We make moulded parts and small drives for appliance brands, and three of them have now asked us for a complete robot vacuum and mop to sell under their own names. It's for flats with hard floors, rugs and pets. It should vacuum and wipe in one pass, and still vacuum with the water part left out. Each brand wants its own colour on top without new tooling. Plan for 50,000 a year at about €55 factory cost without the dock. We have moulding, presses, milling, turning, die cutting and an assembly hall. Outside we can get castings, extrusions, springs, sheet metal, rubber, glass, motors and loaded circuit boards.

It has to get under furniture with 85 mm of clearance and between chair legs 380 mm apart, and weigh no more than 3.2 kg dry. Ratings: 14.4 V, 36 W, 1.4 hours on a charge, and a fan that pulls 2,700 Pa. It carries 350 mL of water and at least 0.4 litres of dust, say 100 g. I want at least 0.25 m/s on the floor, 15° ramps and 20 mm door sills. Expect an hour a day for three years, with hair in everything.

It must work with our existing dock, which gives 19 V through two contacts at 72 mm centres. They sit 125 mm ahead of the robot's middle and about 10 mm above the floor, and the dock sends a 38 kHz infrared beacon. The dock's adapter has a 5.5 x 2.1 mm plug, which should also go straight into the robot. The brands want an ultraviolet lamp on the floor as well, and it must go dark when somebody picks the robot up. All of it has to pass IEC 60335-2-2.

# The design

I start with the weight. I estimate 2.8 kg dry; with 350 g of water and 100 g of dust that makes 3.25 kg, or 31.9 N. On a 15° ramp 8.3 N pulls back along the slope, so each driven wheel has to push 4.1 N.

**Fitting two payloads under a sofa**

A spinning laser turret would be the best navigator, but it adds about 20 mm. On a 76 mm body that makes 96 mm against a limit of 85, and it would take a large bite out of €55. I steer by wheel encoders instead, with eleven infrared pairs behind the bumper's window, three more that watch for stairs, and two receivers for the dock's beacon.

Dust and water share the rear. Side by side, the tank would leave the cloth a narrow strip or need pipes to a separate sole. One swappable drawer would rule out vacuuming while wiping. So I stack two drawers. The tank runs from 2 to 25 mm above the floor, with the cloth on its sole. The bin runs from 27 to 64.6 mm and slides on its own rails, so it stays put when the tank is out. Above come the bin's lid, a 2 mm deck and 3 mm of glass, whose face is at 75 mm; the button stands 1 mm higher. Both drawers narrow forward by 8° so that they can't wedge.

The glass is a plain disc with one slot, coloured on its back, so a new brand colour needs no new mould. It costs me 520 g.

**Four drives from one gear set**

A wheel motor in line with the axle would run into the roller's drive, which needs the space from 80 to 102 mm off centre. So the gear case becomes a swing arm, and the motor lies on the arm's pivot, 52.2 mm ahead of the axle, where its leads only twist.

Three stages of 46 to 12 teeth give 56.3 to 1. The motor's 3 W at 5,600 rpm is 5.1 mN m, or 0.29 N m at the wheel before losses; I count on 0.18. The ramp needs 4.1 N x 33 mm = 0.14 N m. At 87 rpm under load the 66 mm wheel makes 0.30 m/s.

For strength I take a 0.5 N m peak. That puts 36 N on the output teeth, 9.5 N on the next pair and 2.5 N on the first, so the wheel faces are 6.8, 2.4 and 1.8 mm wide. The side brushes use the same four gears, folded into a flat case. One set of moulds then makes 200,000 of each gear a year, which serves the cost aim better than buying four gearmotors. Acetal and nylon alternate, so no gear meshes with its own material. A 688 ball bearing carries the wheel; the shaft's far end runs in the lid.

A 17 N spring acts 23.5 mm from the pivot, which puts 17 x 23.5 / 52.2 = 7.7 N on the axle. With the wheel's own weight that stays just under the roughly 8.8 N each wheel carries with the tank out. The robot should therefore rest on its upper stops at a fixed height, but the gap is under a tenth on estimated weights, so the wheel loads must be weighed and the spring set to suit. The wheels can drop 25 mm.

The roller is 37 mm across and 140.5 mm long. Its motor has to lie above the housing, 39 mm from the roller's axis. A gear pair that spans 25.9 mm of this at 2.5 to 1 would need a 37 mm wheel and a wider case, so a belt takes the fast stage, 40 to 16, and one gear pair of 32 to 12 follows. The motor's 8 W at 9,500 rpm gives 8.0 mN m x 6.67 = 0.054 N m before losses, against the 0.045 I want.

**Air, water and hair**

Air goes from the roller through the bin, mesh, sponge and HEPA element, and only then to the fan, so the fan sees clean air. The fan is a bought brushless blower, because at 15,000 rpm brushes would be the first thing to wear out. Foam frames 4 mm thick seal the bin's two ports and are squeezed by about a third. Felt washers keep hair out of the roller's ends.

A wick would go on wetting the floor at the dock. I seal the tank and let a small air pump press water through four 0.8 mm holes. With the pump off, the air space holds back the 21 mm head as long as the air valves stay shut against its pull of about 210 Pa; that is to be tested.

**What the moulds ask for**

The chassis is PC-ABS V0, since it forms the walls and roof of the battery bay, and so is the door below, since plain ABS would feed a cell fire. Shell, bumper, ducts and drawers are ABS. At this volume moulding wins for all of these, and it sets the shapes: drafted walls, and a lean of 3° where mould halves slide shut on each other. The bumper needs three slides for its window recess and groove. A separate strip closes it from below, so it can be hung on the shell's ledge and then captured under the chassis flange. The roller core has one section all along, so it is extruded and sawn. Foam, felt, rubber and cloth are die-cut. The bumper's return spring is a stamped leaf of hard 301 stainless.

**Power and leads**

Four 18650 cells give 14.4 V and 3.5 Ah. The drives can draw 8 A for a moment, and the rocker switch is good for 3 A, so it only gates a 15 A transistor. The lamp's supply runs through both wheel-drop switches in series, so a dropped wheel or a broken lead puts it out. Most sockets sit at the main board's edges. Harnesses to the rear run over the wheel hoods, with slack at the arms.

**Building and servicing it**

Arms, side drives, roller unit and drawers are built on benches. The arms drop into half bearings in the chassis and the hoods close them; the springs are hooked on afterwards through slots. Fan, ducts and boards follow, then shell, bumper, strip and glass. Roller, side brushes, caster and battery all come out from below. The roller's guard unclips by hand, and the caster pulls out against an O-ring.

**Against the brief**

- Height and width: met, 76 mm high and 330 mm wide, since the bumper's rib ends ahead of the widest place; even the brush tips span only 354 mm.
- Mass: 2.8 kg as an estimate, under 3.2; to be weighed.
- One pass, and dry work without the tank: met by the two drawers. Rugs: missed while wiping, since nothing lifts the wet cloth off them; a lift, or a way to keep off rugs while wiping, has to be added. Brand colours: met by the glass.
- Dust: met. About 181 cm² x 36 mm, less filter and catch, leaves roughly 0.5 L.
- Water: missed by a little, and to be measured. About 176 cm² x 21.5 mm is 378 mL, and ramps and recesses take it down to about 350, with no margin. The filler's lower edge lies 0.8 mm below the lid and traps some 13 mL of air, so the tank must grow.
- Speed: met at 0.30 m/s by calculation.
- 15° ramps: to be tested. The wheels' 0.18 N m pushes with 2 x 0.18 / 0.033 = 10.9 N, which leaves 2.6 N for the cloth's drag. If the cloth takes load off the wheels, the springs leave about 8 N on each tyre, so the slope alone needs a grip of 8.3 / 16 = 0.52, and more at the ramp's foot, where the wheels drop and the springs weaken.
- 20 mm sills: missed. The bumper's lower edge is at 18 mm and meets a square sill first. The springs also weaken as the wheels drop, to an estimated 4.7 N. The strip's edge and the chassis ramp behind it must rise above 20 mm, which moves the flange; springs that fade less have to be worked out and the climb tested.
- 2,700 Pa: missed on paper, and to be tested. It is the blower's rating, but a 48 mm wheel at 15,000 rpm has a rim speed of 38 m/s, which is worth about 1,700 Pa at the very best. A real wheel makes less, so the blower must turn well above 15,000 x √(2,700 / 1,700) = 18,900 rpm, and its draw has to fit into the 36 W. Flow is to be tested too, since the vents total about 240 mm² at their narrowest against 707 mm² at the fan's eye; if they choke it, the shell needs more slots.
- 14.4 V: met. 36 W: to be tested; all drives at work may take 3 A, or 43 W. Even at 18,900 rpm the blower's 20 W would grow with the cube of its speed to 40 W and make that 63 W. The controller therefore reads the sum on a shunt in the common supply and caps it at 36 W, which slows the blower while air flows. Suction is rated with the inlet shut, where it draws far less; whether it reaches 2,700 Pa there under the cap is to be tested.
- 1.4 hours: to be tested. Four common cells of 2.6 Ah hold 37.4 Wh and would last only 62 minutes at 36 W, and a second row of them would double the pack's bulk and cost. So the four are 3.5 Ah cells of the same size (36 x 1.4 / 14.4 = 3.5), which cost more and leave nothing for ageing. Such cells are guaranteed for only about 3.35 Ah, or 80 minutes at 36 W, so the average must stay under 3.35 x 14.4 / 1.4 = 34.5 W.
- Dock and plug: met, with 20 x 15 mm pads at the given places, 9.6 mm up, a side socket and two 38 kHz receivers.
- Lamp: met when the whole robot is lifted. If only the nose is lifted the wheels stay loaded, and software alone won't do for ultraviolet light. So comparators on the main board also cut the lamp's supply unless all three cliff sensors get their own pulses back from the floor, since daylight under a lifted nose would fool a plain threshold. How soon the lamp goes dark as the nose rises is to be tested.
- Three years of use: missed by the battery. They make 1,095 hours, or about 780 full charges, and such cells usually last 300 to 500. It takes longer-lived cells, or your word on a replacement pack, which I don't have yet.
- The other parts' three years and IEC 60335-2-2: to be tested. Only the roller has felts against hair; the shafts of wheels and side brushes need a guard too. Many inner ribs and posts have sharp roots, which keeps the moulds simple but is where I'd look for cracks, so the loaded ones must get radii.
- €55: not costed. The shared gears, the missing turret and the die-cut seals serve it, but parts and labour must be added up before moulds are ordered.

The model below doesn't yet have the higher front edge with its springs, the larger tank, the faster blower, the answer for rugs, the hair guards or the radii. All of them hold up its release, because moulds depend on them, and so does the choice of battery, whose bay is moulded too.

design.py (build123d, millimetres) builds the pieces and their assembly, and ends with product, the parts list, where each made piece names the folder of its shop programs. Its other words: bodies: what moves as one, the first standing still; joins: how the copies of a body hold; joints: a tree, each at 0 in the pose drawn; stops: copies that meet at the end of a range; couples: gears, screws, belts and cables; followers: pushed along until they touch; rolls: how it runs on the floor; springs: their two ends; cables: drawn only; order: each copy with the way it comes from, and how far; show: about six seconds of the product at work; along: threaded on before the wire is fixed; bends: pressed aside as the other moves; limbs: a latch, tab or flap that bends as part of its piece; yearly: how many are made in a year; spec: the ratings, loads, sizes and flows of such a product; drives: what moves each axis; tools: tool points with their payload. Part 1 of 5:

FILE: design.py
"""Slim round robot vacuum and mop. z is up, the nose points to -y, and +x is the robot's left."""

import functools
import math

from build123d import *


SIDES = (1, -1)  # left, right
DRAFT = 0.7
WALL = 1.8
COVE, THIN_COVE = 0.9, 0.8  # inside corners: half of the usual wall, and of a 1.6 wall
SHUT_OFF = 3  # degrees of lean on an edge where the halves of the mould slide shut on each other
FLOAT = 0.5  # room each way in the slot of a pin or screw that lies far from the locating one
CUT = Mode.SUBTRACT

# ---- Skin
BODY_R, HEIGHT = 165, 75
SEAM_Z, HEM_Z = 25, 18  # bumper on its strip; lower edge of strip and skirt
FLANK_LEAN, SKIN = 1.8, 2.4  # degrees; wall of bumper and skirt
REAR_STEP = 1.3  # the rear flank lies inside the bumper's
TROUGH_Z, RIDGE_IN, RIDGE_OUT = 70.5, 155.5, 159
PLATE_R, PLATE_T = 149, 3
DECK_Z, DECK_R, DECK_T = HEIGHT - PLATE_T, 145, 2
BUMPER_END, SHELL_START = 0, 5  # y of the two faces of the gap
WINDOW_Z, WINDOW_END, WINDOW_STEP_Z = (36.6, 60), -30, 32
PANE_T, PANE_SEAM = 1.2, 25  # seam: degrees from the nose
RIB_Z, RIB_END, RIB_R = (30.2, 35.6), -48, 166.5
BUTTON_AT, BEZEL, BEZEL_T, BUTTON_TOP = (0, -92), (30, 18), 1.4, 76
LIGHT_AT = (-38, -92)
SPRUE_AT, SPRUE_HOLE = (0, 20), 6  # under the glass, where the sprue is drilled out
NOTCH_AT = (151, 18)  # notch in the trough, above the switch
PANEL_ANGLE, PANEL_Z, PANEL_PITCH = 7, 48, 22  # the switch, so many degrees behind the left beam
BUTTON_PLAY = 0.4  # under the deck, so that no tolerance holds the switch pressed
VENT_Y, VENT_Z, VENT_PITCH, VENT_H = (74, 97), 31.5, 4.4, 2.4

# ---- Chassis and bumper mechanism
TRAVEL, SIDE_PLAY, NOTCH_SLANT = 4, 1.5, 40  # the bumper goes back, and floats to either side; a slant in its end notches centres it again
NOSE = (0, TRAVEL - SIDE_PLAY)  # centre of the tub
BELLY_Z, FLOOR_Z = 10, 12.2
RAMP_R, TUB_R, FLANGE_R = 140.5, 154.5, 160.7
FLANGE_Z, FRONT_WALL_Z = (20.8, 22.8), 40
LEDGE_Z, LEDGE_R = 68.4, 152  # the bumper's lip slides on this
COLUMN_R, COLUMN_W, COLUMN_ANGLES = 160, 4.2, (32.5, 58.5, 86)
STRIP_BOSS = 6.4
APERTURE_Z = (40, 50)
LEAF_Y, LEAF_Z, LEAF_T, LEAF_W, LEAF_HOLES = -154.4, 31, 0.3, 8, 5
LEAF_ROOT, LEAF_WING, LEAF_TIP, LEAF_BENDS, LEAF_BEND_R = 10, 31.5, 4, (4, 30), 2
BUMP_SWITCH_Z, BUMP_SWITCH_FACES, BUMP_STROKE = 27, 60, 2.1  # the switches face so many degrees from the nose, so that a knock on the side trips them too
TOWERS = [(s * x, y) for x, y in ((52, -110), (76, -47), (128, 86)) for s in SIDES]
TOWER_Z, RIB_T, RIB_TOP = 50, 1.4, 17
PILOT = {2.2: 1.75, 2.9: 2.3}  # cored holes for thread-forming screws
CLEAR = {2.2: 2.5, 2.9: 3.2}
BOSS = {2.2: 4.6, 2.9: 6}

# ---- Gear train of the wheels and side brushes
MODULE, PINION_TEETH, GEAR_TEETH, SHIFT, BACKLASH = 0.6, 12, 46, 0.3, 0.12
STAGE = GEAR_TEETH / PINION_TEETH
CENTRES = MODULE * (PINION_TEETH + GEAR_TEETH) / 2
FACES, PLANES, PINION_W = (6.8, 2.4, 1.8), (2, 9.1, 11.8), 3.9  # widths and planes of the three stages, from the output to the motor
CASE_T, CASE_H, CASE_R, CASE_NOSE = 1.6, 14, 17, 14.4
GEAR_PIN, SHAFT_D, JOURNAL_D, SQUARE, SQUARE_END = 2, 8, 4.4, 5.5, -11
BEARING = (8, 16, 5)  # 688
CAN_D, CAN_BOSS, CAN_SCREWS, CAN_SHAFT = 24.4, 6.4, 8.5, 2
FLAT, GRIP = 0.5, 0.06  # depth of the flat on a motor's shaft; interference of what is pressed on it
PIN_Z, PIN_L, PIN_CAP = -0.4, 16, 0.7  # the gear pins are shut in between blind holes
WHEEL_CAN, SIDE_CAN = 30.8, 18.4
GEAR_HUB, GATE_RELIEF = 5.6, (4.6, 0.4)  # a hub bears on the lid with its rim only, outside the vestige of its gate

# ---- Wheels
WHEEL_X, AXLE_Y, WHEEL_R, WHEEL_W, RIM_R = 115, 14, 33, 16, 29
TREAD_BLOCKS, TREAD_DEPTH = 24, 1.4
ARM = 3 * CENTRES
PIVOT_Y = AXLE_Y - ARM
DROP = 25
DROP_ANGLE = round(math.degrees(math.asin(DROP / ARM)), 1)
CASE_X = 124.4  # inboard face of the gear case
SLEEVE_L, SLEEVE_JOURNAL, TRUNNION_D, BORES_X = 21, 27.4, 8, (102, 145)
ARM_SCREWS = [(x, s * y) for x, y in ((0, 11.3), (2.5 * CENTRES, 14.7)) for s in SIDES]
SPRING_PEG, FINGER_R, FINGER_LEAN, FINGER_D = (-4, 23.5), 27, 14, 3
SPRING_POST, POST_NECK, PEG_D, WHEEL_SPRING_D = (131, 36.5), 4.4, 4, 6.5
WELL = [(103.3, -55.4), (141.8, -55.4), (144.3, -48.4), (144.3, 34), (127, 51.2), (103.3, 51.2)]
HOOD_ROOF, HOOD_EARS, EAR_TURNS = 62.5, [(113, -59.2), (114, 55), (148.2, -8)], (90, -90, 180)
HOOD_DOWELS, DOWEL_D = [(121.5, -58.8), (122.5, 54.6)], 2

# ---- Side brushes
BRUSH_AT, BRUSH_REACH, BRUSH_ANGLE = (98, -88), 79, 42  # angle: ahead of the beam
ARM_END, ARM_Z, TUFT_ROOT, TUFT_TIP = 30, 6, 3, 12.4
HUB_D, SOCKET_L = 26, 7
SIDE_Z, SIDE_FOLD = 18, 13  # underside of the gear case; half the span of the folded stages
SIDE_AXES = [(0, 0), (-SIDE_FOLD, math.sqrt(CENTRES**2 - SIDE_FOLD**2)), (-2 * SIDE_FOLD, 0), (-2 * SIDE_FOLD - CENTRES, 0)]
SIDE_EARS = [(-6, -21), (2, 26.4), (-39, 22)]

# ---- Caster
CASTER_Y, CASTER_R, CASTER_TRAIL, CASTER_ROLLER = -120, 16, 5, (16, 12)
CASTER_ROOF, CASTER_TOP, STEM_D, STEM_FOOT = 24, 46, 4, 17.6
CASTER_PIN, CASTER_CHEEK = 2, 7.9
BORE_DRAFT, THRUST_D, THRUST_H = 0.5, 6.4, 0.6  # a long bore, and a narrow collar on the fork under the roof, let the caster swivel freely

# ---- Roller and its drive
ROLLER_Y, ROLLER_R, CORE_R, CORE_BORE, CORE_X = 30, 18.5, 10, 8, (-68, 72.5)
SLOT_NECK, SLOT_HEAD, SLOT_R = 2.2, 4.6, (6, 8)
TUNNEL_X, TUNNEL_R, MOUTH_Y, MOUTH_X, MOUTH_Z = 76, 21, 57.5, 74.2, (29.5, 43)
SHELF_Z = (20, 22)  # the housing's flange
HOUSING_EARS = [(24, -1.5), (-62, -1.5), (86, 53), (-86, 53)]
CAP_X, CAP_SIDE, CAP_L = -77, 14, 6
GUARD_Z, RAMP_Y, RAMP_GAP = 7.5, (50.5, 52.3), 0.6
LATCHES, LATCH_W, LATCH_FOOT, LATCH_T, BARB = [((s * 80.7, 48), s * 90) for s in SIDES], 6, 7, 1.4, 0.8
CLASP_X, CLASP_W, CLASP_T, CLASP_TOP, CLASP_BARB, GUARD_Y, FINGER_GAP = 42, 22, 1.2, 19.4, 1.1, 2, (14, 8)  # the guard's front latches; the floor's edge, and its notches for a fingertip
DRIVE_X, DRIVE_H, DRIVE_ANGLE, LAY_Z = 80, 19.4, 115, 0.8
ROLLER_TEETH, BELT_TEETH, BELT_PITCH, BELT_W, BELT_C, BELT_Z = 32, (40, 16), 2, 6, 25.87, 12
DRIVE_MOUNTS, DRIVE_SCREWS, DRIVE_SPIGOT = [(4.5, 14), (-14, 6)], [(-26.4, 18.6), (2.7, 32.2), (-13.2, -3)], 0.8
ROLLER_CAN, ROLLER_CAN_SCREWS, ROLLER_SHAFT, ROLLER_PEG, PEG_END, PEG_LEAD = (27.7, 37.8), 8, 2.3, 4.2, 69, 0.8

# ---- Air path
FAN_AT, FAN_R, FAN_Z, FAN_EYE = (-32, -24), 30.5, (26, 52), 30
FAN_EAR_R, FAN_EAR_ANGLES, FAN_POST_Z = 37.5, (28, 190, 315), 30.5
NOZZLE_X, NOZZLE_Y = -72, (-12, 4)
INTAKE_X, INTAKE_Z = 50, (56.1, 64.5)
INTAKE_EARS, INTAKE_EAR_R = [(s * 56, 46) for s in SIDES], 3.1
DUCT_T, EXHAUST_Z, EXHAUST_EARS = 1.6, (30, 52), [(-90, -18.2), (-136, 55)]

# ---- Dust bin and water tank: two drawers, one over the other
STEP_Y, STEP_X, TAPER = 79, 82, 8  # the shoulders; nose and flanks narrow forward by so many degrees, so that a drawer can't wedge
DRAWER_Y, BIN_X, DRAWER_R, BIN_Z, BIN_T = 59.6, 118, 162.2, (27, 64.6), 1.6
BAY_GAP, BAY_WALL, BAY_TOP, BAY_END, BIN_GATE, RAIL_X = 0.6, 2.2, 67.9, 108, (0, 122), (114.8, 116.8)
INLET_X, INLET_Z, OUTLET_Z = 70, (30, 42.5), (56.3, 62.3)
FLAP, FLAP_TOP, FLAP_ROOT = (144, 17.2, 0.5), 46.5, 3
FILTER_X, FILTER_Y, FILTER_Z, FILTER_POST = 57, (62.6, 108.6), 47.3, 51
LID_Z, LID_GASKET, LID_LIP = 66, (4, 2), 4.5  # the gasket's web and free thickness; it is squeezed by 30%
HINGE_AT, HINGE_X, HINGE_LUG, HINGE_R, HINGE_PIN, HINGE_SEAT = (55.4, BIN_Z[1]), (60, 76), 3.5, 2.6, 2, 1.98
LID_OPEN = 235  # degrees: the lid hangs clear for emptying, and lies on a table before it reaches its stop
LOOP_ANGLE, LOOP_W, LOOP_T, LOOP_Z, PAD_W, PAD_PROUD = 25, 16, 1.8, (46, 52), 8, 1.25  # the lid's two latches
CATCH_AT, CATCH_POCKET, CATCH_WALL, CATCH_CORNER, CATCH_LIP, CATCH_TRAVEL = (0, 152), (13.85, 145.5), 2.4, 1.4, 18.6, 3
CATCH_Z, CATCH_FOOT, CATCH_SEAT, CATCH_TIP, CATCH_RAMP = 47, 34, 41, 69.5, 25  # floor of the finger cup, guides, screw's seat, barbs and their lead-in
TANK_Y, TANK_NOSE, TANK_X, TANK_R, TANK_Z, TANK_T = 58.3, 77.8, 106, 164.5, (2, 25), 1.5
TANK_FLANGE, TANK_LID_T, TANK_GRIP = 113, 1.6, (44, 12)
SOLE_RAMP, SOLE_BEND, SOLE_TOP = 25, 12, 11  # degrees; radius at the ramps' feet; height of their tops
CLIP_L, CLIP_T, CLIP_AT, CLIP_BARB, CLIP_FOOT = 20, 1.6, 16.5, 0.8, 13
PUMP_AT, PUMP_Z, PUMP_EAR = (97, 47), 18.5, (108, 67)
FILL_AT, FILL_D, FILL_SUNK, PLUG_TAB, TETHER, ANCHOR_D = (0, 136), 11, 1.2, 12, 24, 3
AIR_D, DRIP_D, DRIP_HOLES = 6, 0.8, [(x, 100) for x in (-66, -22, 22, 66)]
MAGNET, TANK_MAGNET, BIN_MAGNET_AT = (6, 3), (-97, 84.6, 14), (112, 87)
REED, BIN_REED_Z, BIN_REED_AHEAD = (3.2, 14), 24.6, 5  # a reed feels only the field along it, so the bin's lies ahead of its magnet and the tank's stands upright
TAPE_SIZE, TAPE_T, CLOTH_T = (20, 12), 0.75, 2  # the cloth's pile as the floor presses it
RAMP_TAPES, SOLE_TAPES = [(x, TANK_Y) for x in (-58, 0, 58)] + [(s * 91.5, STEP_Y) for s in SIDES], [(s * 58, 138) for s in SIDES]

# ---- Battery, pads, lamp and sensors
PACK, PACK_Y, PACK_ROOF = (70, 37, 37), -78.5, 50.3
DOOR_SCREWS, DOOR_SUNK = [(-26, -52), (36, -105)], 2.6
LEAD_ROOM, LEAD_ROOF, PACK_PLUG_AT, PACK_PLUG = (8, -64, 33, -42), 38, (25, -47), (9.9, 6.9)  # for the pack's lead and its plug
PAD_AT, PAD, PAD_T, PAD_TAB = (36, -125), (20, 15), 0.4, (4, 6)
LAMP_Y, LAMP, LAMP_EARS = -26, (66, 14), 39
EYE_R, EYE_ANGLES, EYE = 154, [-62, *range(-52, 53, 13), 62], (9, 6.5, 5)
EYE_SPAN, HOLDER_W, SCREEN_R, SCREEN_W = 10, 4.5, 160.8, 6.6
RECEIVER_R, RECEIVER_ANGLE, RECEIVER = 150.3, 6.5, (5, 2.8, 7)
ARC_R, ARC_SPAN, ARC_SCREW_R, ARC_SCREWS = (140.5, 154.9), 65.5, 151.1, (-43.4, -19.5, 19.5, 43.4)
CLIFF_R, CLIFF_ANGLE, CLIFF_CUP, CLIFF_Z, CLIFF_EAR = 147.1, 60, (23, 9), (15, 29), 15.5
CLIFF_BOARD = (20, 16, 1)
PCB_T = 1.6
BOARD_Z, BOARD_X, BOARD_REAR, BOARD_R = 56.5, 86, -58, 133
BOARD_POSTS = [(s * x, y) for x, y in ((46, -69.5), (26, -113)) for s in SIDES]
KEY_BOARD, KEY_Z, KEY_SCREWS = (-44, -10, 33, 10), 63.9, 20
ENCODER_Z, ENCODER_R, ENCODER_TOP, ENCODER_T, TAB_SLOT = -WHEEL_CAN - 2.5, 12, 14, 1, (0.7, 2.8)


# ---- Sketches and features that the pieces share
def polar(r, degrees, centre=(0, 0)):
    return (centre[0] + r * math.cos(math.radians(degrees)), centre[1] + r * math.sin(math.radians(degrees)))


def from_nose(r, degrees, centre=(0, 0)):
    return polar(r, degrees - 90, centre)


def flank(z):
    """Radius of the bumper's outer face at a height."""
    return BODY_R - (z - SEAM_Z) * math.tan(math.radians(FLANK_LEAN))


def upright(face):
    return face if face.normal_at().Z > 0 else -face


def outline(corners, radius=0):
    face = upright(Face(Wire.make_polygon([(x, y, 0) for x, y in corners])))
    return face.fillet_2d(radius, face.vertices()) if radius else face


def coved(corners, radius, *chosen):
    """An outline with only these of its corners rounded."""
    face = outline(corners)
    return face.fillet_2d(radius, [v for v in face.vertices() if any(math.dist((v.X, v.Y), corner) < 0.01 for corner in chosen)])


def oblong(x0, y0, x1, y1, radius=0):
    return outline([(x0, y0), (x1, y0), (x1, y1), (x0, y1)], radius)


def centred(w, h, radius=0, at=(0, 0)):
    return oblong(at[0] - w / 2, at[1] - h / 2, at[0] + w / 2, at[1] + h / 2, radius)


def disc(d, at=(0, 0)):
    return Face(Wire.make_circle(d / 2, Plane((*at, 0))))


def curve(*steps):
    """A closed outline of lines; a step (via, to) is an arc."""
    here, edges = steps[0], []
    for step in (*steps[1:], steps[0]):
        if isinstance(step[0], tuple):
            edges.append(Edge.make_three_point_arc(here, *step))
            step = step[1]
        elif math.dist(here, step) > 1e-6:
            edges.append(Edge.make_line(here, step))
        here = step
    return upright(Face(Wire(edges)))


def hull(*circles):
    """Tangent outline round circles (centre, radius), taken anticlockwise."""
    pairs = list(zip(circles, (*circles[1:], circles[0])))
    normals = [math.degrees(math.atan2(q[1] - p[1], q[0] - p[0]) - math.acos((r - s) / math.dist(p, q))) for (p, r), (q, s) in pairs]
    steps = []
    for (centre, r), a, b in zip(circles, (normals[-1], *normals), normals):
        steps += [polar(r, a, centre), (polar(r, a + (b - a) % 360 / 2, centre), polar(r, b, centre))]
    return curve(*steps)


def flatted(d, fit=0):
    """Section of a motor's shaft with its flat toward +x, so much smaller."""
    return (disc(d - fit) - oblong((d - fit) / 2 - FLAT, -d, d, d)).face()


def stadium(length, width, at=(0, 0)):
    return hull(*[((at[0] + s * (length - width) / 2, at[1]), width / 2) for s in SIDES])


def floating(d, at):
    """A slot along y: the front dowel locates the hood, and what lies further aft has room."""
    return spun(stadium(d + 2 * FLOAT, d), 90, at)


def sector(r0, r1, a0, a1, centre=(0, 0)):
    """Part of a ring, between two angles from the nose."""
    p = lambda r, a: from_nose(r, a, centre)
    return curve(p(r0, a0), p(r1, a0), (p(r1, (a0 + a1) / 2), p(r1, a1)), p(r0, a1), (p(r0, (a0 + a1) / 2), p(r0, a0)))


def inset(face, amount):
    return upright(Face(face.outer_wire().offset_2d(-amount, kind=Kind.INTERSECTION)))


def prism(face, z0, z1, draft=DRAFT):
    """The sketch extruded from z0 to z1; it narrows on the way by the draft."""
    solid = Solid.extrude(face.moved(Location((0, 0, z0))), (0, 0, z1 - z0))
    if not draft:
        return solid
    walls = [f for f in solid.faces() if abs(f.normal_at().Z) < 0.5]
    return solid.draft(walls, Plane((0, 0, z0), z_dir=(0, 0, z1 - z0)), draft)


def slab(face, z0, z1):
    return prism(face, z0, z1, 0)


def pin(d, z0, z1, draft=0, at=(0, 0)):
    """A round boss or core, d across at z0."""
    base, length = Plane((*at, z0), z_dir=(0, 0, z1 - z0)), abs(z1 - z0)
    if not draft:
        return Solid.make_cylinder(d / 2, length, base)
    return Solid.make_cone(d / 2, d / 2 - length * math.tan(math.radians(draft)), length, base)


def turned(profile, at=(0, 0)):
    """A section of (radius, height) revolved about an upright axis, with its seam at the rear."""
    section = Plane.YZ * (profile if isinstance(profile, Face) else outline(profile))
    return Solid.revolve(section, 360, Axis.Z).moved(Location((*at, 0)))


def along_x(face, x0, x1):
    """A sketch in (y, z) extruded along x."""
    return Solid.extrude(Plane.YZ.offset(x0) * face, (x1 - x0, 0, 0))


def along_y(face, y0, y1):
    """A sketch in (x, z) extruded along y."""
    return Solid.extrude(Plane.XZ.offset(-y0) * face, (0, y1 - y0, 0))


def spun(shape, degrees, at=(0, 0)):
    return shape.moved(Location((*at, 0), (0, 0, degrees)))


def both(*shapes):
    return [*shapes, *(s.mirror(Plane.YZ) for s in shapes)]


def rounded(core, radius, z):
    """The core of a hollow, with the edges of its end at this height rounded."""
    return core.solid().fillet(radius, core.edges().filter_by(Plane.XY).filter_by_position(Axis.Z, z - 0.01, z + 0.01))


def roots(part, z, way=1):
    """The edges along which walls rise from the floor at this height, or hang from the roof if way is -1."""
    level = lambda face: abs(face.center().Z - z) < 0.01 and way * face.normal_at().Z > 0.999
    walls = {edge for face in part.faces() if way * (face.center().Z - z) > 0.1 for edge in face.edges()}
    return [edge for face in part.faces() if level(face) for edge in face.edges() if edge in walls]


def boss(at, top, foot, size=2.9):
    return pin(BOSS[size], top, foot, -DRAFT, at)


def pilot(at, top, foot, size=2.9):
    """A cored hole for a thread-forming screw, with a lead-in."""
    way, r, taper = math.copysign(1, foot - top), PILOT[size] / 2, abs(foot - top) * math.tan(math.radians(DRAFT))
    return turned([(0, top), (r + 0.35, top), (r + 0.04, top + 0.4 * way), (r + 0.04 - taper, foot), (0, foot)], at)


def gear_outline(teeth, shift):
    """Involute teeth of 20 degrees; the first stands on +x."""
    r, angle = MODULE * teeth / 2, math.radians(20)
    base, tip, root = r * math.cos(angle), r + MODULE * (1 + shift), r - MODULE * (1.25 - shift)
    thick, inv = MODULE * (math.pi / 2 + 2 * shift * math.tan(angle)) - BACKLASH / 2, lambda a: math.tan(a) - a
    half = lambda rho: math.degrees(thick / (2 * r) + inv(angle) - inv(math.acos(min(base / rho, 1))))
    start, steps = max(base, root), []
    for k in range(teeth):
        p = lambda rho, side: polar(rho, k * 360 / teeth + side * half(rho))
        steps += [p(root, -1), p(start, -1), (p(r, -1), p(tip, -1)), p(tip, 1), (p(r, 1), p(start, 1)), p(root, 1)]
    return curve(*steps)


def meshed(angle, teeth, at, other_teeth, other_at):
    """The angle at which a gear meshes with one that stands at the angle given."""
    line = math.degrees(math.atan2(other_at[1] - at[1], other_at[0] - at[0]))
    return line + 180 + 180 / other_teeth + (line - angle) * teeth / other_teeth


# ---- Skin
def flank_band(z0, z1, depth, proud=0):
    """A ring of the bumper's flank, so deep."""
    return turned([(flank(z0) - depth, z0), (flank(z0) + proud, z0), (flank(z1) + proud, z1), (flank(z1) - depth, z1)])


def ahead_of(y, z0=0, z1=80, draft=0):
    return prism(oblong(-200, -200, 200, y), z0, z1, draft)


def rim_section(step, hem, inner):
    """Flank, chamfer, ridge and trough, cored from below."""
    edge, under, top = flank(TROUGH_Z) - step, TROUGH_Z - DECK_T, HEIGHT - step / 2
    ridge_in, ridge_out = RIDGE_IN - step * 0.75, RIDGE_OUT - step * 0.75
    groove = [(ridge_in + 1.6, top - 2), (ridge_out - 0.6, top - 2)]
    return coved([(flank(hem) - step, hem), (edge, TROUGH_Z), (ridge_out, top), (ridge_in + 0.4, top), (ridge_in, top - 0.4), (ridge_in - 0.2, TROUGH_Z),
                  (inner, TROUGH_Z), (inner, under), (ridge_in + 1.5, under), *groove, (edge - SKIN, TROUGH_Z - 1), (flank(hem) - step - SKIN, hem)], THIN_COVE, *groove)


COLUMNS = [(from_nose(COLUMN_R, s * a), s * a) for a in COLUMN_ANGLES for s in SIDES]


def apertures():
    """Openings behind the panes, between the screw columns: those at the front, and those on the left."""
    inside = turned([(0, 30), (flank(30) - SKIN - 0.4, 30), (flank(60) - SKIN - 0.4, 60), (0, 60)])
    front = [along_y(oblong(x0, APERTURE_Z[0], x1, APERTURE_Z[1]), -170, -80) - inside for x0, x1 in ((-118, -93), (-80.5, -53), (-47, 47), (53, 80.5), (93, 118))]
    return front, [along_x(oblong(y0, APERTURE_Z[0], y1, APERTURE_Z[1]), 124, 170) - inside for y0, y1 in ((-104.5, -91), (-81, -58))]


def pane_seat(gap=0):
    """The window's recess; it steps down round the ends of the rib."""
    low, high = WINDOW_Z[0] + gap, WINDOW_Z[1] - gap
    step = RIB_END + 1.5 + gap
    side = outline([(-200, low), (step, low), (step, WINDOW_STEP_Z + gap), (WINDOW_END - gap, WINDOW_STEP_Z + gap), (WINDOW_END - gap, high), (-200, high)])
    return flank_band(SEAM_Z, TROUGH_Z, PANE_T, 0 if gap else 1) & along_x(side, -200, 200)


def bumper_half():
    return along_x(outline([(-200, 0), (BUMPER_END + 0.3, 0), (BUMPER_END - 0.5, TROUGH_Z), (BUMPER_END - 2, HEIGHT + 1), (-200, HEIGHT + 1)]), -200, 200)


def make_bumper():
    with BuildPart() as bumper:
        add(turned(rim_section(0, SEAM_Z, PLATE_R + 0.6)))
        add(bumper_half(), mode=Mode.INTERSECT)
        column = prism(hull(((0, -COLUMN_R), COLUMN_W / 2), ((0, -BODY_R), COLUMN_W / 2 - 0.5)), SEAM_Z, HEIGHT - 1.5, -DRAFT)
        column += slab(oblong(-COLUMN_W / 2, -COLUMN_R, COLUMN_W / 2, -RIDGE_IN - 1), TROUGH_Z - DECK_T, HEIGHT - 1.5)
        column &= turned([(150, SEAM_Z), (BODY_R - 1.5, SEAM_Z), (flank(TROUGH_Z) - 1.5, TROUGH_Z - 0.5), (RIDGE_OUT - 0.3, HEIGHT - 1.6), (150, HEIGHT - 1.6)])
        add([spun(column, angle) for _, angle in COLUMNS])
        add([pilot(at, SEAM_Z, SEAM_Z + 9, 2.2) for at, _ in COLUMNS], mode=CUT)
        add([pane_seat(), flank_band(*RIB_Z, PANE_T, 1) & ahead_of(RIB_END)], mode=CUT)
        front, left = apertures()
        add([*front, *both(*left)], mode=CUT)
    return bumper.part


def make_bumper_strip():
    lip, inner = FLANGE_Z[0] - 0.4, TUB_R + SIDE_PLAY + 0.7
    with BuildPart() as strip:
        add(turned([(BODY_R, SEAM_Z), (BODY_R - 0.3, HEM_Z + 1.6), (BODY_R - 1.5, HEM_Z), (inner, HEM_Z), (inner, lip), (BODY_R - SKIN, lip), (BODY_R - SKIN + 0.1, SEAM_Z)]))
        add(ahead_of(BUMPER_END, SEAM_Z, 0, SHUT_OFF), mode=Mode.INTERSECT)
        add([pin(STRIP_BOSS, lip, SEAM_Z, DRAFT, at) for at, _ in COLUMNS])
        add([pin(CLEAR[2.2], SEAM_Z, HEM_Z, -1, at) for at, _ in COLUMNS], mode=CUT)
        add([pin(4.5, HEM_Z + 1.9, HEM_Z, -1, at) for at, _ in COLUMNS], mode=CUT)
    return strip.part


def make_bumper_rib():
    low, high, mid = RIB_Z[0] + 0.05, RIB_Z[1] - 0.05, sum(RIB_Z) / 2
    with BuildPart() as rib:
        add(turned([(flank(low) - PANE_T, low), (RIB_R - 0.5, low), (RIB_R - 0.05, low + 0.6), (RIB_R, mid), (RIB_R - 0.05, high - 0.6), (RIB_R - 0.5, high), (flank(high) - PANE_T, high)]))
        add(ahead_of(RIB_END - 0.1), mode=Mode.INTERSECT)
    return rib.part


def make_front_pane():
    with BuildPart() as pane:
        add(pane_seat(0.1))
        add(prism(sector(150, 170, -PANE_SEAM, PANE_SEAM), WINDOW_Z[0], TROUGH_Z), mode=Mode.INTERSECT)
    return pane.part


def make_left_pane():
    with BuildPart() as pane:
        add(pane_seat(0.1))
        add(prism(sector(150, 170, PANE_SEAM + 0.03, 90), WINDOW_STEP_Z, TROUGH_Z), mode=Mode.INTERSECT)
    return pane.part


def mirrored(part, plane=Plane.YZ):
    with BuildPart() as other:
        add(part)
        mirror(about=plane, mode=Mode.REPLACE)
    return other.part


def make_right_pane():
    return mirrored(make_left_pane())


def panel_place(behind, sunk):
    """A flat sunk in the left flank: z points outward, x up."""
    flat = Plane((flank(PANEL_Z) - REAR_STEP - sunk, behind, PANEL_Z), x_dir=(0, 0, 1), z_dir=(1, 0, 0))
    return Rot(0, 0, PANEL_ANGLE) * flat.location


ROCKER, JACK = panel_place(0, 0.65), panel_place(PANEL_PITCH, 2.5)


def panel_cuts():
    """Seats and cut-outs of the rocker switch (13.5 x 8.5) and of the snap-in charging socket (8 across)."""
    rocker = slab(centred(ROCKER_CUT_L + 0.2, ROCKER_CUT_W), -3, 0) + slab(centred(ROCKER_L + 0.6, ROCKER_W + 0.5), 0, 2)
    return [rocker.moved(ROCKER), (pin(8.2, -3, 0) + pin(11, 0, 3)).moved(JACK)]


def vent_cuts():
    """Slots in the right flank; they are cored opposite to the panel."""
    inside = turned([(0, 20), (flank(20) - REAR_STEP - SKIN - 0.4, 20), (flank(60) - REAR_STEP - SKIN - 0.4, 60), (0, 60)])
    slots = [Plane.YZ * prism(oblong(VENT_Y[0], z, VENT_Y[1], z + VENT_H, 1), -150, -118, 0.55) for z in (VENT_Z + k * VENT_PITCH for k in range(5))]
    return [spun(slot, PANEL_ANGLE) - inside for slot in slots]


def bay_outline(side, gap, rear, front=TANK_Y - 1, nose=STEP_X):
    """Nose, shoulders and flanks of a drawer, so much wider."""
    flared = lambda x, y: (x + gap + (y - STEP_Y) * math.tan(math.radians(TAPER)), y)
    half = [flared(nose, front), flared(nose, STEP_Y - gap), flared(side, STEP_Y - gap), flared(side, rear)]
    return outline([*half, *[(-x, y) for x, y in half[::-1]]])


def bay_mouth(end=0):
    """The opening for the drawers, from its top edge to this height."""
    return prism((bay_outline(BIN_X, BAY_GAP + 0.05, 240) & oblong(-170, 98, 170, 240)).face(), BAY_TOP, end, -DRAFT)


def bumper_room():
    """The front half, where the shell has no flank."""
    return along_x(outline([(-200, 0), (SHELL_START + 0.7, 0), (SHELL_START, LEDGE_Z - DECK_T / 2), (SHELL_START + 0.1, TROUGH_Z), (SHELL_START + 1.2, 80), (-200, 80)]), -200, 200)


def shell_blank():
    """The top shell as moulded."""
    under, ledge = DECK_Z - DECK_T, LEDGE_Z - DECK_T
    with BuildPart() as shell:
        add(turned(rim_section(REAR_STEP, HEM_Z, DECK_R - 1)))
        ends = turned([(DECK_R - 1, ledge), (flank(ledge) - REAR_STEP - 1, ledge), (flank(TROUGH_Z) - REAR_STEP - 1, TROUGH_Z - 0.5),
            (RIDGE_OUT - 1.5, HEIGHT - 1.6), (RIDGE_IN, HEIGHT - 1.6), (RIDGE_IN, under - 1), (DECK_R - 1, under - 1)])
        add(ends & ahead_of(SHELL_START + WALL, ledge, 80, -1))
        add(bumper_room(), mode=CUT)
        add(turned([(0, DECK_Z), (DECK_R, DECK_Z), (DECK_R + 0.1, TROUGH_Z - DECK_T), (DECK_R - 2, TROUGH_Z - DECK_T), (DECK_R - 2.1, under), (0, under)]))
        add(turned([(DECK_R - 2, ledge), (LEDGE_R, ledge), (LEDGE_R, LEDGE_Z), (DECK_R + 0.1, LEDGE_Z), (DECK_R + 0.1, TROUGH_Z - DECK_T),
            (DECK_R - 2, TROUGH_Z - DECK_T)]) & ahead_of(SHELL_START + 1))
        # walls of the drawer's bay, ribs and bosses
        walls = prism(bay_outline(BIN_X, BAY_GAP + 2.4, 170), HEIGHT - 1, BIN_Z[0] + 0.5) & prism(oblong(-170, DRAWER_Y, 170, 170), 80, 0)
        cored = turned([(0, 20), (flank(20) - REAR_STEP - 1, 20), (flank(under) - REAR_STEP - 1, under), (RIDGE_OUT - 1.5, HEIGHT - 1.6), (RIDGE_IN, HEIGHT - 1.6),
            (RIDGE_IN, under - 1), (DECK_R - 1, under - 1), (DECK_R - 1, under + 1), (0, under + 1)])
        add((walls & cored) - prism(bay_outline(BIN_X, BAY_GAP, 180), HEIGHT, 0, -DRAFT))
        add(bay_mouth(), mode=CUT)
        add([slab(centred(1.2, 84, at=(x, 101)), BAY_TOP, under) for x in (-45, 45)] + [slab(centred(250, 1.2, at=(0, -62)), under - 2.5, under)])
        add(prism(centred(32, 1.3, at=FAN_AT), under, INTAKE_Z[1] + DUCT_T))  # presses the intake duct onto the fan's gasket
        add([boss(at, TOWER_Z, HEIGHT) & cored for at in TOWERS])
        add([pilot(at, TOWER_Z, under - 2.2) for at in TOWERS], mode=CUT)
        keys = [(BUTTON_AT[0] + s * KEY_SCREWS, BUTTON_AT[1]) for s in SIDES]
        add([boss(at, KEY_Z + PCB_T, under, 2.2) for at in keys])
        add([pilot(at, KEY_Z + PCB_T, DECK_Z - 0.9, 2.2) for at in keys], mode=CUT)
        add([slab(stadium(BEZEL[0] - 2 * BEZEL_T, BEZEL[1] - 2 * BEZEL_T, BUTTON_AT), under, DECK_Z), pin(4, under, DECK_Z, at=LIGHT_AT)], mode=CUT)
        add(slab(centred(3, 4, 1, NOTCH_AT), under - 2.1, TROUGH_Z + 1), mode=CUT)
        add([*panel_cuts(), *vent_cuts()], mode=CUT)
    return shell.part


def make_top_shell():
    with BuildPart() as shell:
        add(shell_blank())
        with Locations((*SPRUE_AT, DECK_Z)):
            Hole(SPRUE_HOLE / 2, DECK_T)
    return shell.part


def make_top_plate():
    """Toughened glass with a polished edge."""
    with BuildPart() as plate:
        with BuildSketch():
            Circle(PLATE_R)
        extrude(amount=PLATE_T)
        fillet(plate.edges().sort_by(Axis.Z)[-1], 0.8)
        with BuildSketch():
            with Locations(BUTTON_AT):
                SlotOverall(BEZEL[0] + 0.3, BEZEL[1] + 0.3)
        extrude(amount=PLATE_T, mode=CUT)
    return plate.part


def make_bezel():
    high = BUTTON_TOP - 0.2 - DECK_Z
    with BuildPart() as bezel:
        add(prism(stadium(*BEZEL), 0, high))
        chamfer(bezel.edges().group_by(Axis.Z)[-1], 0.6)
        add(prism(stadium(BEZEL[0] - 2 * BEZEL_T, BEZEL[1] - 2 * BEZEL_T), 0, high), mode=CUT)
    return bezel.part


def make_button():
    cap, under = (BEZEL[0] - 2 * BEZEL_T - 0.4, BEZEL[1] - 2 * BEZEL_T - 0.4), DECK_Z - DECK_T - BUTTON_PLAY
    with BuildPart() as button:
        add(prism(stadium(*cap), under, BUTTON_TOP))
        fillet(button.edges().group_by(Axis.Z)[-1], 0.5)
        add(slab(stadium(*BEZEL), under - 1.2, under))  # flange under the deck
        add(rounded(prism(stadium(cap[0] - 2.6, cap[1] - 2.6), under - 1.2, BUTTON_TOP - 1.5), THIN_COVE, BUTTON_TOP - 1.5), mode=CUT)
        add(pin(2.4, KEY_Z + PCB_T + 5, BUTTON_TOP - 1.5, -DRAFT))  # presses the switch
    return button.part


def make_light_guide():
    with BuildPart() as guide:
        add(turned([(0, 0), (1.7, 0), (1.75, 2), (3, 2), (3, 3.2), (1.95, 3.2), (1.95, 4.8), (1.7, 5.1), (0, 5.1)]))
    return guide.part


# ---- Switches and grommet as sold
SWITCH_HX = -5.4  # lever's hinge along x
SWITCH_HY = 5.3  # lever's hinge above the mounting holes
SWITCH_REACH = 10.8  # lever's length from its hinge
SWITCH_LIFT = 12.5  # lever's slope at rest
SWITCH_WIDE = 3.2  # lever width
SWITCH_ROLLER = 0  # roller diameter, 0 for a plain lever
SWITCH_RISE = 0  # roller's axis above the lever
SWITCH_L = 12.8  # case length
SWITCH_H = 6.5  # case height
SWITCH_T = 5.8  # case thickness
SWITCH_BELOW = 1.5  # mounting holes above the case's foot
SWITCH_PITCH = 6.5  # between the mounting holes
SWITCH_HOLE = 2  # mounting hole
SWITCH_PX = -1.5  # plunger from the middle, along x
SWITCH_PD = 1.6  # plunger diameter
SWITCH_TX = [-5.08, 0, 5.08]  # terminals along x
SWITCH_TERM_W = 1.2  # terminal width
SWITCH_TERM_L = 3.5  # terminal length
SWITCH_TERM_T = 0.5  # terminal thickness
SWITCH_EYE = 0  # hole in the terminal, 0 for none


def make_switch_case():
    top = SWITCH_H - SWITCH_BELOW
    with BuildPart() as case:
        with Locations((0, top - SWITCH_H / 2, SWITCH_T / 2)):
            Box(SWITCH_L, SWITCH_H, SWITCH_T)
        chamfer(case.edges().filter_by(Axis.Z), 0.4)
        with Locations((-SWITCH_PITCH / 2, 0, SWITCH_T / 2), (SWITCH_PITCH / 2, 0, SWITCH_T / 2)):
            Cylinder(SWITCH_HOLE / 2, SWITCH_T, mode=Mode.SUBTRACT)
        with Locations((SWITCH_PX, top - 1.4, SWITCH_T / 2)):
            Box(SWITCH_PD + 0.9, 2.8, SWITCH_PD + 0.1, mode=Mode.SUBTRACT)  # the plunger's guide
        with Locations((SWITCH_HX, SWITCH_HY, SWITCH_T / 2)):
            Cylinder(0.65, SWITCH_WIDE + 0.2, mode=Mode.SUBTRACT)  # groove for the lever's hinge
        with BuildSketch(Plane.XY.offset(SWITCH_T - 1.2)):
            with Locations((0, top - SWITCH_H / 2)):
                Rectangle(SWITCH_L, SWITCH_H)
                Rectangle(SWITCH_L - 0.4, SWITCH_H - 0.4, mode=Mode.SUBTRACT)
        extrude(amount=0.15, mode=Mode.SUBTRACT)  # joint of case and cover
    return case.part


def make_switch_lever():
    under = (SWITCH_PX - SWITCH_HX) * math.tan(math.radians(SWITCH_LIFT)) + SWITCH_HY  # the lever's height over the plunger
    foot = SWITCH_H - SWITCH_BELOW - 1
    with BuildPart() as lever:
        with Locations(Location((SWITCH_HX, SWITCH_HY, SWITCH_T / 2), (0, 0, SWITCH_LIFT))):
            Cylinder(0.6, SWITCH_WIDE)  # rolled end, the hinge
            with Locations((SWITCH_REACH / 2, 0, 0)):
                Box(SWITCH_REACH, 0.3, SWITCH_WIDE)
            if SWITCH_ROLLER:
                with Locations((SWITCH_REACH, SWITCH_RISE / 2 + 0.3, SWITCH_WIDE / 2 - 0.15), (SWITCH_REACH, SWITCH_RISE / 2 + 0.3, 0.15 - SWITCH_WIDE / 2)):
                    Box(2, SWITCH_RISE + 0.9, 0.3)  # ears
                with Locations((SWITCH_REACH, SWITCH_RISE, 0)):
                    Cylinder(SWITCH_ROLLER / 2, SWITCH_WIDE - 0.6)
                    Cylinder(0.6, SWITCH_WIDE + 0.4)
        with Locations(Location((SWITCH_PX, (under - 0.1 + foot) / 2, SWITCH_T / 2), (90, 0, 0))):
            Cylinder(SWITCH_PD / 2, under - 0.1 - foot)  # the plunger, which follows the lever
    return lever.part


def make_switch_terminals():
    with BuildPart() as tabs:
        with Locations(*[(x, -SWITCH_BELOW - SWITCH_TERM_L / 2, SWITCH_T / 2) for x in SWITCH_TX]):
            Box(SWITCH_TERM_T, SWITCH_TERM_L, SWITCH_TERM_W)
        if SWITCH_EYE:
            with Locations(*[Location((x, -SWITCH_BELOW - SWITCH_TERM_L + 2.2, SWITCH_T / 2), (0, 90, 0)) for x in SWITCH_TX]):
                Cylinder(SWITCH_EYE / 2, 2, mode=Mode.SUBTRACT)
    return tabs.part


ROCKER_L = 15  # rim length, in front of the panel
ROCKER_W = 10.5  # rim width
ROCKER_RIM = 1.5  # rim thickness
ROCKER_CUT_L = 13.5  # cut-out length
ROCKER_CUT_W = 8.5  # cut-out width
ROCKER_PANEL_MIN = 0.8  # thinnest panel
ROCKER_PANEL_MAX = 2  # thickest panel
ROCKER_DEPTH = 10.5  # body depth behind the panel's front, without the tabs
ROCKER_TILT = 11  # tilt of the rocker to either side
ROCKER_TAB_W = 2.8  # width of the push-on tabs
ROCKER_TAB_L = 6  # length of the tabs
ROCKER_TABS = [[0, 0], [5, 0]]  # tabs' places, x and y


def make_rocker_housing():
    with BuildPart() as housing:
        with Locations((0, 0, ROCKER_RIM / 2)):
            Box(ROCKER_L, ROCKER_W, ROCKER_RIM)
        fillet(housing.edges().filter_by(Axis.Z), 1)
        chamfer(housing.faces().sort_by(Axis.Z)[-1].edges(), 0.5)
        with Locations((0, 0, -ROCKER_DEPTH / 2)):
            Box(ROCKER_CUT_L - 0.3, ROCKER_CUT_W - 0.3, ROCKER_DEPTH)
        with BuildSketch(Plane.XZ):  # snap wedges at both ends; their slopes take every panel thickness
            end = ROCKER_CUT_L / 2 - 0.2
            Polygon((end, -ROCKER_PANEL_MIN), (end + 0.75, -ROCKER_PANEL_MAX - 0.4), (end, -ROCKER_DEPTH * 0.65), align=None)
            mirror(about=Plane.YZ)
        extrude(amount=ROCKER_CUT_W * 0.22, both=True)
        with Locations((0, 0, -2.5 - ROCKER_L / 10)):  # well for the rocker
            Box(ROCKER_CUT_L - 2.3, ROCKER_CUT_W - 1.7, ROCKER_L, align=(Align.CENTER, Align.CENTER, Align.MIN), mode=Mode.SUBTRACT)
        with Locations(Location((0, 0, ROCKER_RIM / 2), (90, 0, 0))):
            Cylinder(0.65, ROCKER_CUT_W - 0.8, mode=Mode.SUBTRACT)  # the rocker's pivots snap in here
        with Locations(*[(x, y, -ROCKER_DEPTH - ROCKER_TAB_L / 2) for x, y in ROCKER_TABS]):
            Box(0.8, ROCKER_TAB_W, ROCKER_TAB_L)
        with Locations(*[Location((x, y, -ROCKER_DEPTH - ROCKER_TAB_L * 0.6), (0, 90, 0)) for x, y in ROCKER_TABS]):
            Cylinder(ROCKER_TAB_W / 7, 2, mode=Mode.SUBTRACT)
    return housing.part


def make_rocker_rocker():
    r, slope = ROCKER_CUT_L / 2 - 1.3, math.tan(math.radians(ROCKER_TILT))
    top = ROCKER_RIM / 2 + 0.3  # height of the V's bottom above the pivot
    with BuildPart() as level:
        with BuildSketch(Plane.XZ):
            Circle(r)
            Polygon((0, top), (r, top + r * slope), (r, -2), (-r, -2), (-r, top + r * slope), align=None, mode=Mode.INTERSECT)
        extrude(amount=ROCKER_CUT_W / 2 - 1, both=True)
        with Locations(Location((0, 0, 0), (90, 0, 0))):
            Cylinder(0.6, ROCKER_CUT_W - 0.9)
        with BuildSketch(Plane(Location((0.55 * r, 0, top + 0.55 * r * slope), (0, -ROCKER_TILT, 0)))):
            Rectangle(r * 0.4, 0.6)  # I: on
        extrude(amount=-0.2, mode=Mode.SUBTRACT)
        with BuildSketch(Plane(Location((-0.55 * r, 0, top + 0.55 * r * slope), (0, ROCKER_TILT, 0)))):
            Circle(r * 0.2)  # O: off
            Circle(r * 0.2 - 0.5, mode=Mode.SUBTRACT)
        extrude(amount=-0.2, mode=Mode.SUBTRACT)
    with BuildPart() as rocker:
        with Locations(Location((0, 0, ROCKER_RIM / 2), (0, -ROCKER_TILT, 0))):
            add(level.part)
    return rocker.part


TACT_W = 6  # body, both ways
TACT_H = 5  # height of the button's top over the board
TACT_HB = 3.5  # height of the body over the board
TACT_BUTTON = 3.5  # button diameter
TACT_RIM = 5  # height of the button's round part; below H if a square head for a cap stands on it
TACT_SQ = 0.0  # side of the square head, 0 if none
TACT_PX = 8  # terminals apart along x, middle of hole or pad
TACT_PY = 4.5  # terminals apart along y
TACT_LEG = 0.7  # terminal width
TACT_PIN = 0  # terminal length below the board's top, 0 for surface mount
TACT_SPAN = 9  # width over the terminals


def make_tact_body():
    side, pin = TACT_W / 2, TACT_PX / 2
    leg = [(side - 0.3, 1), (side - 0.3, 1.3), (side + 0.7, 1.3), (side + 0.7, 0.3), (TACT_SPAN / 2, 0.3), (TACT_SPAN / 2, 0), (side + 0.4, 0), (side + 0.4, 1)]
    if TACT_PIN:  # kinked, so that it holds in the board until it is soldered
        leg = [(side - 0.3, 1), (side - 0.3, 1.3), (pin + 0.15, 1.3), (pin + 0.15, 0), (TACT_SPAN / 2, -1), (pin + 0.15, -2), (pin + 0.1, -TACT_PIN),
               (pin - 0.1, -TACT_PIN), (pin - 0.15, -2), (TACT_SPAN / 2 - 0.3, -1), (pin - 0.15, 0), (pin - 0.15, 1)]
    with BuildPart() as body:
        with Locations((0, 0, (TACT_HB - 0.4) / 2)):
            Box(TACT_W, TACT_W, TACT_HB - 0.4)
        with Locations((0, 0, TACT_HB - 0.2)):
            Box(TACT_W - 0.3, TACT_W - 0.3, 0.4)  # the steel cover
        with Locations(*[(s * 0.38 * TACT_W, t * 0.38 * TACT_W, TACT_HB + 0.1) for s in (-1, 1) for t in (-1, 1)]):
            Cylinder(0.07 * TACT_W, 0.2)  # the pegs that rivet it on
        with Locations((0, 0, TACT_HB)):
            Cylinder(TACT_BUTTON / 2 + 0.1, 2.6, mode=Mode.SUBTRACT)
        for y in (-TACT_PY / 2, TACT_PY / 2):
            with BuildSketch(Plane.XZ.offset(y)):
                with BuildLine():
                    Polyline(*leg, close=True)
                make_face()
                mirror(about=Plane.YZ)
            extrude(amount=TACT_LEG / 2, both=True)
    return body.part


def make_tact_button():
    with BuildPart() as button:
        with Locations((0, 0, TACT_HB - 0.8)):
            Cylinder(TACT_BUTTON / 2, TACT_RIM - TACT_HB + 0.8, align=(Align.CENTER, Align.CENTER, Align.MIN))
        chamfer(button.faces().sort_by(Axis.Z)[-1].edges(), 0.15)
        if TACT_SQ:
            with Locations((0, 0, (TACT_RIM + TACT_H) / 2)):
                Box(TACT_SQ, TACT_SQ, TACT_H - TACT_RIM)  # a cap presses onto it
    return button.part


RUBBER_GROMMET_HOLE = 6  # hole in the panel
RUBBER_GROMMET_T = 1.5  # panel thickness
RUBBER_GROMMET_BORE = 4  # bore, for the cable
RUBBER_GROMMET_OD = 9  # flange diameter
RUBBER_GROMMET_F = 1.5  # flange thickness, each side
RUBBER_GROMMET_H = 4.5  # height over all
RUBBER_GROMMET_SKIN = 0  # skin that closes the bore at the outer face, 0 if open


def make_rubber_grommet_grommet():
    with BuildPart() as grommet:
        with Locations((0, 0, RUBBER_GROMMET_F / 2), (0, 0, -RUBBER_GROMMET_T - RUBBER_GROMMET_F / 2)):
            Cylinder(RUBBER_GROMMET_OD / 2, RUBBER_GROMMET_F)
        fillet(grommet.edges(), 0.4 * RUBBER_GROMMET_F)
        with Locations((0, 0, -RUBBER_GROMMET_T / 2)):
            Cylinder(RUBBER_GROMMET_HOLE / 2, RUBBER_GROMMET_T)  # the groove that the panel sits in
        with Locations((0, 0, RUBBER_GROMMET_F - RUBBER_GROMMET_SKIN)):
            Cylinder(RUBBER_GROMMET_BORE / 2, RUBBER_GROMMET_H - RUBBER_GROMMET_SKIN, align=(Align.CENTER, Align.CENTER, Align.MAX), mode=Mode.SUBTRACT)
        rims = grommet.edges().filter_by(GeomType.CIRCLE).filter_by(lambda e: abs(e.radius - RUBBER_GROMMET_BORE / 2) < 0.01).sort_by(Axis.Z)
        fillet(rims[:1] if RUBBER_GROMMET_SKIN else rims, 0.2 * RUBBER_GROMMET_F)
    return grommet.part


# ---- Chassis
def cliff_places():
    """Each cliff sensor's middle and heading."""
    return [(from_nose(CLIFF_R, a, NOSE), turn) for a, turn in ((0, 0), (CLIFF_ANGLE, CLIFF_ANGLE + 180), (-CLIFF_ANGLE, -CLIFF_ANGLE))]


def side_ears():
    return [(s * (BRUSH_AT[0] + x), BRUSH_AT[1] + y) for s in SIDES for x, y in SIDE_EARS]


FAN_EARS = [polar(FAN_EAR_R, a, FAN_AT) for a in FAN_EAR_ANGLES]
CLIFF_EARS = [polar(CLIFF_EAR, turn, at) for at, turn in cliff_places()]
ARC_POSTS = [from_nose(ARC_SCREW_R, a, NOSE) for a in ARC_SCREWS]
SWITCH_PRESSED, SWITCH_HOLES = 6.1, SWITCH_PITCH / 2  # how far the lever is pressed
SWITCH_HINGE = (SWITCH_HX, SWITCH_HY, SWITCH_T / 2)
LEVER_AT = polar(COLUMN_W / 2 + 0.25, 90 + BUMP_SWITCH_FACES + SWITCH_LIFT, COLUMNS[0][0])  # the left lever lies at the foremost column, its hinge aft
LEVER_ROOT = polar(SWITCH_REACH - 0.4, BUMP_SWITCH_FACES + SWITCH_LIFT, LEVER_AT)
BUMP_SWITCH_AT = polar(SWITCH_HX, BUMP_SWITCH_FACES, polar(SWITCH_HY, 90 + BUMP_SWITCH_FACES, LEVER_ROOT))

def drop_stop_y():
    """Where the floor's edge meets the gear case at full drop."""
    lean = math.radians(DROP_ANGLE) + math.asin((CASE_R - CASE_NOSE) / CENTRES)
    return PIVOT_Y + ((WHEEL_R - FLOOR_Z) * math.cos(lean) - CASE_NOSE) / math.sin(lean)


def door_outline(gap=0):
    plan = centred(PACK[0] + 12 + 2 * gap, PACK[1] + 7 + 2 * gap, 3 + gap, (0, PACK_Y))
    x0, y0, x1, y1 = LEAD_ROOM
    lobes = [hull((at, 5 + gap), ((at[0] * 0.9, PACK_Y), 5 + gap)) for at in DOOR_SCREWS]
    return (plan + [*lobes, oblong(x0 - 3 - gap, y0, x1 + 3 + gap, y1 + 3 + gap, 3 + gap)]).face()


def pivot_bores():
    """The arm's two bearings, half in the chassis and half in the hood."""
    return [along_x(disc(SLEEVE_JOURNAL + 0.3, (PIVOT_Y, WHEEL_R)), BORES_X[0], 107), along_x(disc(TRUNNION_D + 0.3, (PIVOT_Y, WHEEL_R)), 141, BORES_X[1])]


def bearing_cores():
    """The hood's halves of them, with leaning ends."""
    return [bore & prism(oblong(BORES_X[0], -60, BORES_X[1], 0), WHEEL_R, 50, SHUT_OFF) for bore in pivot_bores()]


def leaf_holes():
    return [along_y(disc(PILOT[2.2], (s * LEAF_HOLES, LEAF_Z)), LEAF_Y - 20, LEAF_Y + 4.8) for s in SIDES]


def caster_bore():
    return pin(STEM_D + 0.2, CASTER_TOP - 0.1, CASTER_ROOF, -BORE_DRAFT, (0, CASTER_Y))


def above_tub():
    """All that lies above the middle of the tub's wall."""
    sunk, rim = BELLY_Z + 1, FLANGE_Z[0] + 1
    return turned([(0, sunk), (RAMP_R - 0.3, sunk), (TUB_R - 1, HEM_Z + 0.6), (TUB_R - 1, rim), (TUB_R + 5, rim), (TUB_R + 4, 70), (0, 70)], NOSE)


def floor_ribs():
    """Ribs that tie the posts to each other and to the wheel wells."""
    well, clear = WELL[0][0] + 0.6, GUARD_Y - FINGER_GAP[1] - 2.5
    runs = [[(-well, TOWERS[3][1]), TOWERS[3], DOOR_SCREWS[0], FAN_EARS[2], TOWERS[2], (well, TOWERS[2][1])],
            [(-well, EXHAUST_EARS[0][1]), EXHAUST_EARS[0], HOUSING_EARS[1], (-CLASP_X - 9, clear), FAN_EARS[0], HOUSING_EARS[0], (CLASP_X - 9, clear), (well, clear)],
            [TOWERS[3], FAN_EARS[1], HOUSING_EARS[1]], [TOWERS[2], (TOWERS[2][0], clear)], [TOWERS[0], BOARD_POSTS[2]], [TOWERS[1], BOARD_POSTS[3]]]
    return [spun(prism(oblong(0, -RIB_T / 2, math.dist(p, q), RIB_T / 2), BELLY_Z + 1, RIB_TOP), math.degrees(math.atan2(q[1] - p[1], q[0] - p[0])), p) for run in runs for p,
        q in zip(run, run[1:])]
